Joiners and site carpenters often have to copy an angle that nobody has measured: a roof slope, a stair string, a worn door frame. They need a sliding bevel: a handle that lies along one face of the work, and a blade that swings and slides to match the other, locks, and then guides a pencil or marking knife. It is set with thumb and finger while the other hand holds the work. Either long edge of the handle may rest on the work. When slackened for setting, the tool must stay in one piece.

It lives in damp, dusty workshops and tool bags at 0 to 40 °C, and is handled with sweaty hands. We plan 20,000 a year.

The maker is a general hand-tool firm with woodworking, presswork, machining, grinding and assembly. Its suppliers offer castings, forgings, mouldings, extrusions, fasteners, springs, heat treatment and plating.

| Target or limit | Value |
|---|---|
| Handle length / width / thickness | 130–165 / 22–28 / 14–18 mm |
| Thickness over everything | 25 mm at most |
| Blade reach past the handle's edge, at 90° | 180 mm at least |
| Adjustment of reach | 90 mm at least |
| Angles at full reach | down to 20° from the handle, on both sides |
| Locked blade holds | 15 N at 100 mm from the pivot |
| Effort to lock for that load | 25 N at most from each of two fingers |
| Abuse | 1.5 N m on any part that the hand can turn |
| Sideways push at the blade's tip | 5 N, no lasting bend |
| Lock beyond the handle's long edges | 0 mm |
| Anything beyond the handle's back, locked | 0 mm |
| Packed away | 275 mm long at most, point inside the handle |
| Long edges of blade and handle | each pair straight and parallel within 0.1 mm |
| Mass | 150 g at most |

# The design

## What the lock has to do

15 N at 100 mm is 1.5 N m about the pivot. If the blade is pinched on both faces, with friction of 0.3 at a mean radius of 7.2 mm (both estimates, still to be tested), the clamp force is 1500 / (2 × 0.3 × 7.2) = 350 N. Two fingers at 25 N each on a 24 mm rim give 0.6 N m. The lock must turn that into 350 N and survive 1.5 N m.

The edges matter as much as the force. Both long edges of the handle are references, so the lock has to stay inside the handle's width. The back must lie flat, so whatever holds the pivot from behind has to be sunk.

## Handle and lock: the options

| Choice | Option | Result |
|---|---|---|
| Handle | Hardwood bar, slit into two cheeks | Chosen: one piece is grip, blade guide and clamp spring |
| | Two wooden cheeks on a spacer | Three pieces, and a joint at the root of the cheeks, for the same shape |
| | Slit aluminium bar | At the size chosen below, 46 cm³ × 2.7 = 124 g, plus 61 g of blade, screw and nut = 185 g. Meeting 150 g would take a smaller grip or deep pockets |
| Lock | Round nut at the pivot | Chosen: same outline at every angle |
| | Wing nut at the pivot | A 30 mm wing crosses the edges even of a 28 mm handle. A 24 mm wing has only the disc's lever, and fewer places to grip |
| | Rod drawn from the butt | The packed blade fills the middle. Even in an 18 mm handle, a 4 mm rod in an 8.3 mm cheek leaves 2.15 mm of wood each side, and it still needs a wedge at the pivot |

The handle is 148 × 25 × 16 mm. The blade is also 25 mm wide, so that it packs level with the handle's edges.

## Reach against packed length

The blade is 229.3 mm long over its rounded point. A closed slot, 109 × 6.4 mm, runs on a 6 mm shank, which gives 109 − 6 = 103 mm of slide. Its closed ends keep the blade on the tool.

- At full reach the shank stands 11 mm from the heel. At 90° the point is 229.3 − 11 − 12.5 = 206 mm past the handle's edge.
- Retracted, the shank stands 114 mm from the heel, and the point folds into the slit. Packed length is 135.5 + 114 = 249.5 mm.

The slit's end slopes at 45° like the point, from 92 mm behind the pivot on one edge to 117 mm on the other. This leaves more solid wood at the butt than a square end at 117 mm would. At full reach the blade's edge meets the corners of the slit's end at 2 × atan(12.5 / 92) = 15.5° and 2 × atan(12.5 / 117) = 12.2° from the handle.

## A blade that springs back

The weakest section is across the slot: two strips, 18.6 mm together and 1 mm thick. A 5 N push at the tip gives 5 × 206 / (18.6 / 6) = 330 MPa. Annealed stainless yields at about that figure, so the blade is 420, hardened. Hardening also helps the edge to resist a marking knife.

## Closing the cheeks

The slit is 1.4 mm wide for a 1 mm blade, so each cheek bends in by 0.2 mm. Taken as a plain cantilever 7.3 mm thick and 92 mm long, a cheek needs 3 × 12,000 × 810 × 0.2 / 92³ = 7.5 N. Nearly all the clamp force therefore reaches the blade. With an M6 × 1 thread this takes 0.4 turn after the nut touches. Starting half a turn slack, locking takes 0.9 turn.

## Nut, screw and plates

With thread and hub greased (friction 0.15), 350 N needs 350 × (0.16 + 0.46 + 0.77) mm = 0.49 N m, or 20 N per finger. Dry, at 0.45, it would need about 1.35 N m. The grease is part of the design, and the blade and slit must stay free of it.

At 1.5 N m and friction of 0.12 the clamp reaches about 1300 N. The nut's 42 mm² hub face would press bare wood at 31 MPa, too much across the grain. Bonded steel plates, 1.5 mm thick, spread the load. The rear plate has a 6.5 mm square hole for the screw's 6.2 mm square neck, so one hand can work the nut.

The nose is thinned to 11 mm over the plates, 2.5 mm down on each side. The 2.5 mm screw head then ends level with the back. In front, the 2.5 mm hub brings the underside of the disc level with the face, leaving the whole rim free for the fingers.

The screw's plain shank ends 0.8 mm past the slit, and still 0.3 mm past it with the screw dropped back half a turn. Up to that slack, the blade stays off the thread. A spigot under the nut brings thread engagement to 4.5 mm when seated and 4.9 mm when locked, in a thread 7 mm deep, so the screw cannot bottom first.

## Making 20,000 a year

At this number, blanking dies and heading tools pay.

| Piece | Material | Process | What it asks of the shape |
|---|---|---|---|
| Stock | Rosewood, quarter-sawn | Sawn, routed, drilled, slit, oiled | Grain lengthwise; slit cut last, as the cheeks are weak afterwards |
| Blade | Stainless 420 | Blanked with its slot, hardened, edges ground, passivated | 0.5 mm radii at the point; stock left on the long edges |
| Front, rear and butt plates | Stainless 304 | Blanked from strip | One thickness, 0.8 mm corners, 0.1 mm over on the outer edges |
| Pivot screw | Steel C10C | Cold-headed, thread rolled, nickel plated | Head within 2.2 wire diameters; no undercut |
| Thumb nut | Steel 11SMnPb30 | Turned, knurled, tapped, nickel plated | Drilled 1.5 mm deeper than the thread |

No piece is bought ready-made; epoxy, lithium grease, wood oil and the printed card on regreasing are.

## Assembly, with the edges ground last

1. Put a shim in the slit. Bond the four plates into their steps in a jig, with a mandrel centring both pivot plates on the 9 mm bore.
2. Belt-grind wood and plates together, which brings them to one straight edge. Oil the wood, then remove the shim.
3. Slide in the blade. Push the screw through from the back.
4. Grease the nut and run it on.

## Check against the brief

| Target | Verdict |
|---|---|
| Handle size | Met: 148 × 25 × 16 mm |
| Thickness over everything | Met: 21 mm locked, 21.5 mm half a turn slack |
| Reach | Met: 206 mm |
| Adjustment | Met: 103 mm |
| Angles at full reach | Met: 15.5° and 12.2° |
| Hold and finger effort | To be tested: 20 N per finger by the working above |
| 1.5 N m abuse | To be tested: about 160 MPa estimated in the front plate |
| Sideways push | Met: 330 MPa, against a yield above 1000 MPa for hardened 420 |
| Lock inside the edges | Met: 0.2 mm inside, with the knurl raised to 24.3 mm and the nut's float taken up |
| Back flat when locked | Met: head level as the nut seats, about 0.2 mm inside once the cheeks close |
| Packed away | Met: 249.5 mm, point in the slit |
| Straight, parallel edges | To be tested, on quarter-sawn stock: flat-sawn rosewood moves about 0.2% in width per 1% of moisture, so a 4% change shifts each edge by 25 × 0.008 / 2 = 0.1 mm against the steel plates, the whole allowance. Quarter-sawn, it moves about half as much, which leaves 0.05 mm for grinding errors and wider swings |
| Mass | Met: metal 83 g + 43 cm³ of wood at 0.85 = 120 g; the specification figure of 136 g allows for denser timber |
| One piece when slackened | Met at the half turn that setting needs: closed slot, nut still on its thread. Nothing stops the nut from being run right off, after 4.5 turns |
| Damp, dust and sweat, 0 to 40 °C | To be tested, above all where the nut's plating rubs |

These weak spots remain, the first of them unresolved:

- **Grease:** a nut that has run dry misses the holding target at 25 N per finger. A printed card packed with each tool therefore tells the user to run the nut off, wipe and regrease its thread and hub with lithium grease, and keep the blade and slit dry. How often is still open: a wear test in dust has to set the interval before the card is printed and the tool released. The buyer has yet to be asked whether a lock that depends on this care will do; if not, thread and hub need a coating that stays below a friction of 0.19 without grease.
- **Slack screw:** half a turn slack, the head can drop 0.5 mm beyond the back.
- **Folding:** only the retracted blade folds, and its heel is then too long to cross the slit. The user swings the blade to the deeper side of the slit first, and retracts it there.
- **Packed fit:** 1 mm of room at the slit's end lets the blade overswing by about 0.5°. Its blunt corner can then stand about 1 mm out of the handle.

design.py (build123d, millimetres) builds the pieces and their assembly, and ends with product, the parts list, where each made piece names the folder of its shop programs. Its other words: bodies: what moves as one, the first standing still; joins: how the copies of a body hold; joints: a tree, each at 0 in the pose drawn; after: joints that move first; holds_by: the pair that keeps a setting, or hand, or load; stops: copies that meet at the end of a range; order: each copy with the way it comes from, and how far; show: about six seconds of the product at work; stands: false if it is held, hung or bolted down; comes_out: pulls right out; yearly: how many are made in a year; spec: the ratings, loads, sizes and flows of such a product; turn: leaves its place by turning.

FILE: design.py
"""Sliding bevel: slit hardwood stock, slotted blade, knurled thumb nut."""
from math import atan, degrees, radians, sqrt, tan

from build123d import *


# Stock: origin on the pivot axis, in the middle of the slit; the butt lies toward +x
STOCK_L, STOCK_W, STOCK_T = 148, 25, 16
NOSE_R = STOCK_W / 2
BUTT_X = STOCK_L - NOSE_R
NOSE_T = 11  # over the pivot plates
RAMP_X, RAMP_R = 30.5, 35  # the hollow ramp runs out into the face at RAMP_X
RAMP_H = (STOCK_T - NOSE_T) / 2
RAMP_FOOT_X = RAMP_X - sqrt(RAMP_R**2 - (RAMP_R - RAMP_H) ** 2)
RECESS_X, RECESS_L, RECESS_W = 72.5, 62, 16  # finger recess in each face
RECESS_DEPTH, RECESS_R = 1.5, 1
EDGE_R = 0.5  # the long edges are eased in sanding
SLIT_W = 1.4  # drawn free; locked, each cheek bends in 0.2 and pinches the blade
SLIT_X = 92  # end on the near edge; from there it slopes like the blade's point
PIVOT_BORE = 9  # in wood and front plate alike, so that the jig's mandrel centres the plates

# Plates: bonded into steps of the bare stock in a jig, then belt-ground to size together with the wood
PLATE_T, PLATE_CORNER = 1.5, 0.8
GLUE = 0.1  # epoxy film under each plate
STEP_H = PLATE_T + GLUE
PIVOT_PLATE_X = 11.5  # from the pivot to the straight edge
BUTT_PLATE_L = 17
BUTT_STEP_X = BUTT_X - BUTT_PLATE_L
KEY_AF = 6.5  # square hole in the rear plate
PLATE_PLAY = 0.3  # round the screw's neck and the nut's spigot

# Blade: origin in the middle of the round heel; the point lies toward +x
BLADE_L, BLADE_W, BLADE_T = 230, 25, 1
POINT_ANGLE, POINT_R = 45, 0.5
SLANT = BLADE_W / tan(radians(POINT_ANGLE))
HEEL_R = 13.5
SLOT_X, SLOT_L, SLOT_W = 8, 109, 6.4

# Pivot screw: origin under the head
THREAD_D, PITCH = 6, 1  # ISO metric M6
SCREW_L, TIP_CHAMFER = 13.5, 0.5
PLAIN_L = 7  # the plain shank reaches past the slit, also with the nut slack
HEAD_D, HEAD_H, HEAD_R = 13, RAMP_H, 1  # level with the rear face
NECK_AF, NECK_D, NECK_H = KEY_AF - PLATE_PLAY, 8, 2  # square with round corners, keys into the rear plate
NECK_LEAD = 1.8  # cone from neck to shank

# Thumb nut: origin on the face that bears on the front plate
DISC_D, DISC_T, DISC_CHAMFER = 24, 5, 0.5  # as turned; the knurl rises to 24.3, still inside the working edges
KNURL_TEETH, KNURL_DEPTH, KNURL_HELIX = 64, 0.3, 30
HUB_D, HUB_H = 12, 2.5  # face and thread run in lithium grease: 0.5 N m clamps with 350 N
NUT_H = HUB_H + DISC_T
SPIGOT_D, SPIGOT_L = PIVOT_BORE - PLATE_PLAY, 2  # locked, it stays clear of the screw's run-out
TAP_DRILL, DRILL_DEPTH, TAP_DEPTH = 5, 8.5, 7  # flat-bottomed; full thread 1 past the locked screw's
EDGE_BREAK = 0.2

# Setting
BLADE_ANGLE = -91  # from the butt to the point
PIVOT_ON_BLADE = 100  # from the heel


def make_stock():
    face, nose = STOCK_T / 2, NOSE_T / 2
    with BuildPart() as stock:
        # front half: step for the pivot plate, ramp, face, step for the butt plate
        with BuildSketch(Plane.XZ):
            with BuildLine():
                Polyline((RAMP_FOOT_X, nose), (PIVOT_PLATE_X, nose), (PIVOT_PLATE_X, nose - STEP_H),
                         (-NOSE_R, nose - STEP_H), (-NOSE_R, 0), (BUTT_X, 0), (BUTT_X, face - STEP_H),
                         (BUTT_STEP_X, face - STEP_H), (BUTT_STEP_X, face), (RAMP_X, face))
                RadiusArc((RAMP_X, face), (RAMP_FOOT_X, nose), RAMP_R)
            make_face()
        extrude(amount=STOCK_W / 2, both=True)
        # eased edges, from plate to plate
        between = stock.edges().filter_by_position(Axis.X, PIVOT_PLATE_X, BUTT_STEP_X, inclusive=(False, False))
        fillet(between.filter_by(Axis.Y, reverse=True).filter_by_position(Axis.Z, nose - EDGE_R, STOCK_T), EDGE_R)
        # round nose
        with BuildSketch():
            Rectangle(NOSE_R, STOCK_W, align=(Align.MAX, Align.CENTER))
            Circle(NOSE_R, mode=Mode.SUBTRACT)
        extrude(amount=face, mode=Mode.SUBTRACT)
        # finger recess
        with BuildSketch(Plane.XY.offset(face)), Locations((RECESS_X, 0)):
            SlotOverall(RECESS_L, RECESS_W)
        extrude(amount=-RECESS_DEPTH, mode=Mode.SUBTRACT)
        fillet(stock.edges(Select.LAST).group_by(Axis.Z)[0], RECESS_R)
        # rear half, pivot hole and slit
        mirror(about=Plane.XY)
        Hole(PIVOT_BORE / 2)
        with BuildSketch():
            Polygon((-NOSE_R, -NOSE_R), (SLIT_X, -NOSE_R), (SLIT_X + SLANT, NOSE_R), (-NOSE_R, NOSE_R), align=None)
        extrude(amount=SLIT_W / 2, both=True, mode=Mode.SUBTRACT)
    return stock.part


def make_blade():
    half = BLADE_W / 2
    heel_x = HEEL_R - sqrt(HEEL_R**2 - half**2)
    with BuildPart() as blade:
        with BuildSketch() as outline:
            with BuildLine():
                Polyline((heel_x, -half), (BLADE_L - SLANT, -half), (BLADE_L, half), (heel_x, half))
                ThreePointArc((heel_x, half), (0, 0), (heel_x, -half))
            make_face()
            fillet(outline.vertices().sort_by(Axis.X)[-2:], POINT_R)
            with Locations((SLOT_X + SLOT_L / 2, 0)):
                SlotOverall(SLOT_L, SLOT_W, mode=Mode.SUBTRACT)
        extrude(amount=BLADE_T)
    return blade.part


def pivot_plate_outline():
    """Round nose with a straight back."""
    with BuildSketch() as outline:
        with BuildLine():
            Polyline((0, NOSE_R), (PIVOT_PLATE_X, NOSE_R), (PIVOT_PLATE_X, -NOSE_R), (0, -NOSE_R))
            ThreePointArc((0, -NOSE_R), (-NOSE_R, 0), (0, NOSE_R))
        make_face()
        fillet(outline.vertices().group_by(Axis.X)[-1], PLATE_CORNER)
    return outline.sketch


def make_front_plate():
    with BuildPart() as plate:
        extrude(pivot_plate_outline(), amount=PLATE_T, dir=(0, 0, 1))
        Hole(PIVOT_BORE / 2)
    return plate.part


def make_rear_plate():
    with BuildPart() as plate:
        extrude(pivot_plate_outline(), amount=PLATE_T, dir=(0, 0, 1))
        # square hole that keeps the screw from turning
        with BuildSketch():
            RectangleRounded(KEY_AF, KEY_AF, PLATE_CORNER)
        extrude(amount=PLATE_T, mode=Mode.SUBTRACT)
    return plate.part


def make_butt_plate():
    with BuildPart() as plate:
        with BuildSketch():
            RectangleRounded(BUTT_PLATE_L, STOCK_W, PLATE_CORNER)
        extrude(amount=PLATE_T)
    return plate.part


def make_pivot_screw():
    with BuildPart() as screw:
        # head, neck with its lead-in, shank and thread
        with BuildSketch(Plane.XZ) as section:
            Polygon((0, -HEAD_H), (HEAD_D / 2, -HEAD_H), (HEAD_D / 2, 0), (NECK_D / 2, 0), (NECK_D / 2, NECK_H),
                    (THREAD_D / 2, NECK_H + NECK_LEAD), (THREAD_D / 2, SCREW_L), (0, SCREW_L), align=None)
            fillet(section.vertices().sort_by_distance((HEAD_D / 2, -HEAD_H))[0], HEAD_R)
            chamfer(section.vertices().sort_by_distance((THREAD_D / 2, SCREW_L))[0], TIP_CHAMFER)
        revolve(axis=Axis.Z)
        # flats of the neck
        with BuildSketch():
            Circle(HEAD_D / 2)
            Rectangle(NECK_AF, NECK_AF, mode=Mode.SUBTRACT)
        extrude(amount=NECK_H + NECK_LEAD, mode=Mode.SUBTRACT)
    return screw.part


def make_thumb_nut():
    with BuildPart() as nut:
        # spigot, hub and disc
        with BuildSketch(Plane.XZ) as section:
            Polygon((0, -SPIGOT_L), (SPIGOT_D / 2, -SPIGOT_L), (SPIGOT_D / 2, 0), (HUB_D / 2, 0),
                    (HUB_D / 2, HUB_H), (DISC_D / 2, HUB_H), (DISC_D / 2, NUT_H), (0, NUT_H), align=None)
            chamfer(section.vertices().group_by(Axis.X)[-1], DISC_CHAMFER)
            chamfer([section.vertices().sort_by_distance(corner)[0]
                     for corner in ((SPIGOT_D / 2, -SPIGOT_L), (HUB_D / 2, 0))], EDGE_BREAK)
        revolve(axis=Axis.Z)
        # blind thread
        with Locations(-Plane.XY.offset(-SPIGOT_L)):
            Hole(TAP_DRILL / 2, DRILL_DEPTH)
            Hole(THREAD_D / 2, TAP_DEPTH)
        # diamond knurl: a right-hand and a left-hand set of vee grooves
        for helix in (KNURL_HELIX, -KNURL_HELIX):
            with Locations((0, 0, HUB_H + DISC_T / 2)), PolarLocations(DISC_D / 2, KNURL_TEETH):
                Box(KNURL_DEPTH * sqrt(2), KNURL_DEPTH * sqrt(2), 2 * DISC_T, rotation=(helix, 0, 45), mode=Mode.SUBTRACT)
    return nut.part


SLIT_Z = STOCK_T / 2
REAR_Z, FRONT_Z = SLIT_Z - NOSE_T / 2, SLIT_Z + NOSE_T / 2
BUTT_PLATE_X = BUTT_X - BUTT_PLATE_L / 2

if __name__ == "__main__":
    butt_plate = make_butt_plate()
    assembly = Compound(children=[
        Pos(0, 0, SLIT_Z) * make_stock(),  # Stock-1
        Pos(0, 0, FRONT_Z - PLATE_T) * make_front_plate(),  # Front plate-1
        Pos(0, 0, REAR_Z) * make_rear_plate(),  # Rear plate-1
        Pos(BUTT_PLATE_X, 0, STOCK_T - PLATE_T) * butt_plate,  # Butt plate-1
        Pos(BUTT_PLATE_X, 0, 0) * butt_plate,  # Butt plate-2
        Rot(0, 0, BLADE_ANGLE) * Pos(-PIVOT_ON_BLADE, 0, SLIT_Z - BLADE_T / 2) * make_blade(),  # Blade-1
        Pos(0, 0, REAR_Z) * make_pivot_screw(),  # Pivot screw-1
        Pos(0, 0, FRONT_Z) * make_thumb_nut(),  # Thumb nut-1
    ])

UP, DOWN = [0, 0, 1], [0, 0, -1]
TO_HEEL = list(Vector(-1, 0, 0).rotate(Axis.Z, BLADE_ANGLE))
EXTENDED = PIVOT_ON_BLADE - SLOT_X - THREAD_D / 2  # screw at the heel end of the slot
RETRACTED = EXTENDED - SLOT_L + THREAD_D  # screw at the inner end
FOLDED = -360 - BLADE_ANGLE  # the retracted blade lies in the stock, its point against the slit's sloping end
NEAR_STOP = -BLADE_ANGLE - 2 * degrees(atan(NOSE_R / SLIT_X))  # its edge meets the slit's near corner
FAR_STOP = FOLDED + 2 * degrees(atan(NOSE_R / (SLIT_X + SLANT)))  # extended, its edge meets the far corner
SLACKENED, NUT_OFF = 180, 360 * (SCREW_L - NOSE_T + SPIGOT_L) / PITCH
PLATES = ["Front plate-1", "Rear plate-1", "Butt plate-1", "Butt plate-2"]

product = {
    "name": "Sliding bevel",
    "yearly": 20000,
    "pieces": {
        "Stock": {"folder": "stock", "material": "rosewood", "finish": "rosewood"},
        "Blade": {"folder": "blade", "material": "stainless steel 420", "finish": "stainless steel"},
        "Front plate": {"folder": "front_plate", "material": "stainless steel 304", "finish": "stainless steel"},
        "Rear plate": {"folder": "rear_plate", "material": "stainless steel 304", "finish": "stainless steel"},
        "Butt plate": {"folder": "butt_plate", "material": "stainless steel 304", "finish": "stainless steel"},
        "Pivot screw": {"folder": "pivot_screw", "material": "cold-heading steel C10C", "finish": "nickel",
                        "threads": [{"male": True, "d": THREAD_D, "pitch": PITCH,
                                     "from": [0, 0, PLAIN_L], "to": [0, 0, SCREW_L]}]},
        "Thumb nut": {"folder": "thumb_nut", "material": "free-cutting steel 11SMnPb30", "finish": "nickel",
                      "threads": [{"male": False, "d": THREAD_D, "pitch": PITCH,
                                   "from": [0, 0, -SPIGOT_L], "to": [0, 0, TAP_DEPTH - SPIGOT_L]}]},
    },
    "bodies": {"blade": ["Blade-1"], "stock": ["Stock-1", *PLATES], "screw": ["Pivot screw-1"], "nut": ["Thumb nut-1"]},
    "joins": [[plate, "Stock-1", "glue"] for plate in PLATES],
    "joints": [
        # in use the stock is held and the blade moves; here the stock runs along the slot and swings
        # EXTENDED, it swings from NEAR_STOP to FAR_STOP; RETRACTED there, it goes on to FOLDED: one range for both
        {"name": "setting", "type": "turn-slide", "on": "blade", "moves": "stock", "at": [0, 0, SLIT_Z],
         "axis": TO_HEEL, "about": DOWN, "range": {"slide": [RETRACTED, EXTENDED], "turn": [FOLDED, NEAR_STOP]},
         "after": {"lock": SLACKENED, "setting.slide": EXTENDED}, "holds_by": ["Stock-1", "Blade-1"]},
        # the keyed screw has as much end float as the nut gives it; the range is that of a slackened nut
        {"name": "float", "type": "slide", "on": "stock", "moves": "screw", "at": [0, 0, REAR_Z], "axis": DOWN,
         "range": [0, PITCH * SLACKENED / 360], "after": {"lock": SLACKENED}, "holds_by": ["Thumb nut-1", "Front plate-1"]},
        # 0 is the seated nut; a further 0.4 turn, which bends the cheeks shut, is left out
        {"name": "lock", "type": "screw", "on": "screw", "moves": "nut", "at": [0, 0, FRONT_Z], "axis": UP,
         "pitch": PITCH, "range": [0, NUT_OFF], "comes_out": True, "lubricant": "lithium grease on thread and hub"},
    ],
    "stops": [
        {"joint": "setting.slide", "at": RETRACTED, "between": ["Blade-1", "Pivot screw-1"]},
        {"joint": "setting.slide", "at": EXTENDED, "between": ["Blade-1", "Pivot screw-1"]},
        {"joint": "setting.turn", "at": NEAR_STOP, "between": ["Blade-1", "Stock-1"]},
        {"joint": "setting.turn", "at": FAR_STOP, "between": ["Blade-1", "Stock-1"]},
        {"joint": "lock", "at": 0, "between": ["Thumb nut-1", "Front plate-1"]},
    ],
    "stands": False,  # held in the hand
    "order": [
        {"put": ["Stock-1"]},  # bare, in the jig's channel, with a shim in the slit and the mandrel in the bore
        {"put": ["Front plate-1", "Butt plate-1"], "from": UP, "travel": 20},
        {"put": ["Rear plate-1", "Butt plate-2"], "from": DOWN, "travel": 20},
        # once the epoxy has cured, wood and plates are ground flush and the wood is oiled; then the shim comes out
        {"put": ["Blade-1"], "from": [-1, 0, 0], "travel": 40},
        {"put": ["Pivot screw-1"], "from": DOWN, "travel": 20},
        {"put": ["Thumb nut-1"], "from": UP, "travel": 20},  # greased; blade and slit stay dry
    ],
    "show": [
        {"move": {"lock": SLACKENED}, "seconds": 0.5},
        {"move": {"setting.slide": EXTENDED}, "seconds": 1},
        {"move": {"setting.turn": -45}, "seconds": 0.7},
        {"move": {"lock": 0}, "seconds": 0.5},
        {"move": {"lock": SLACKENED}, "seconds": 0.5},
        {"move": {"setting.turn": -180}, "seconds": 1},
        {"move": {"setting.slide": RETRACTED}, "seconds": 0.8},
        {"move": {"setting.turn": FOLDED}, "seconds": 0.8},
        {"move": {"lock": 0}, "seconds": 0.5},
    ],
    "spec": {"grams": 136, "loads": [
        {"joint": "setting.turn", "newton_metres": 1.5},  # proof load of the locked blade
        {"joint": "lock", "newton_metres": 1.5},  # a hand's full grip on the nut
    ]},
}
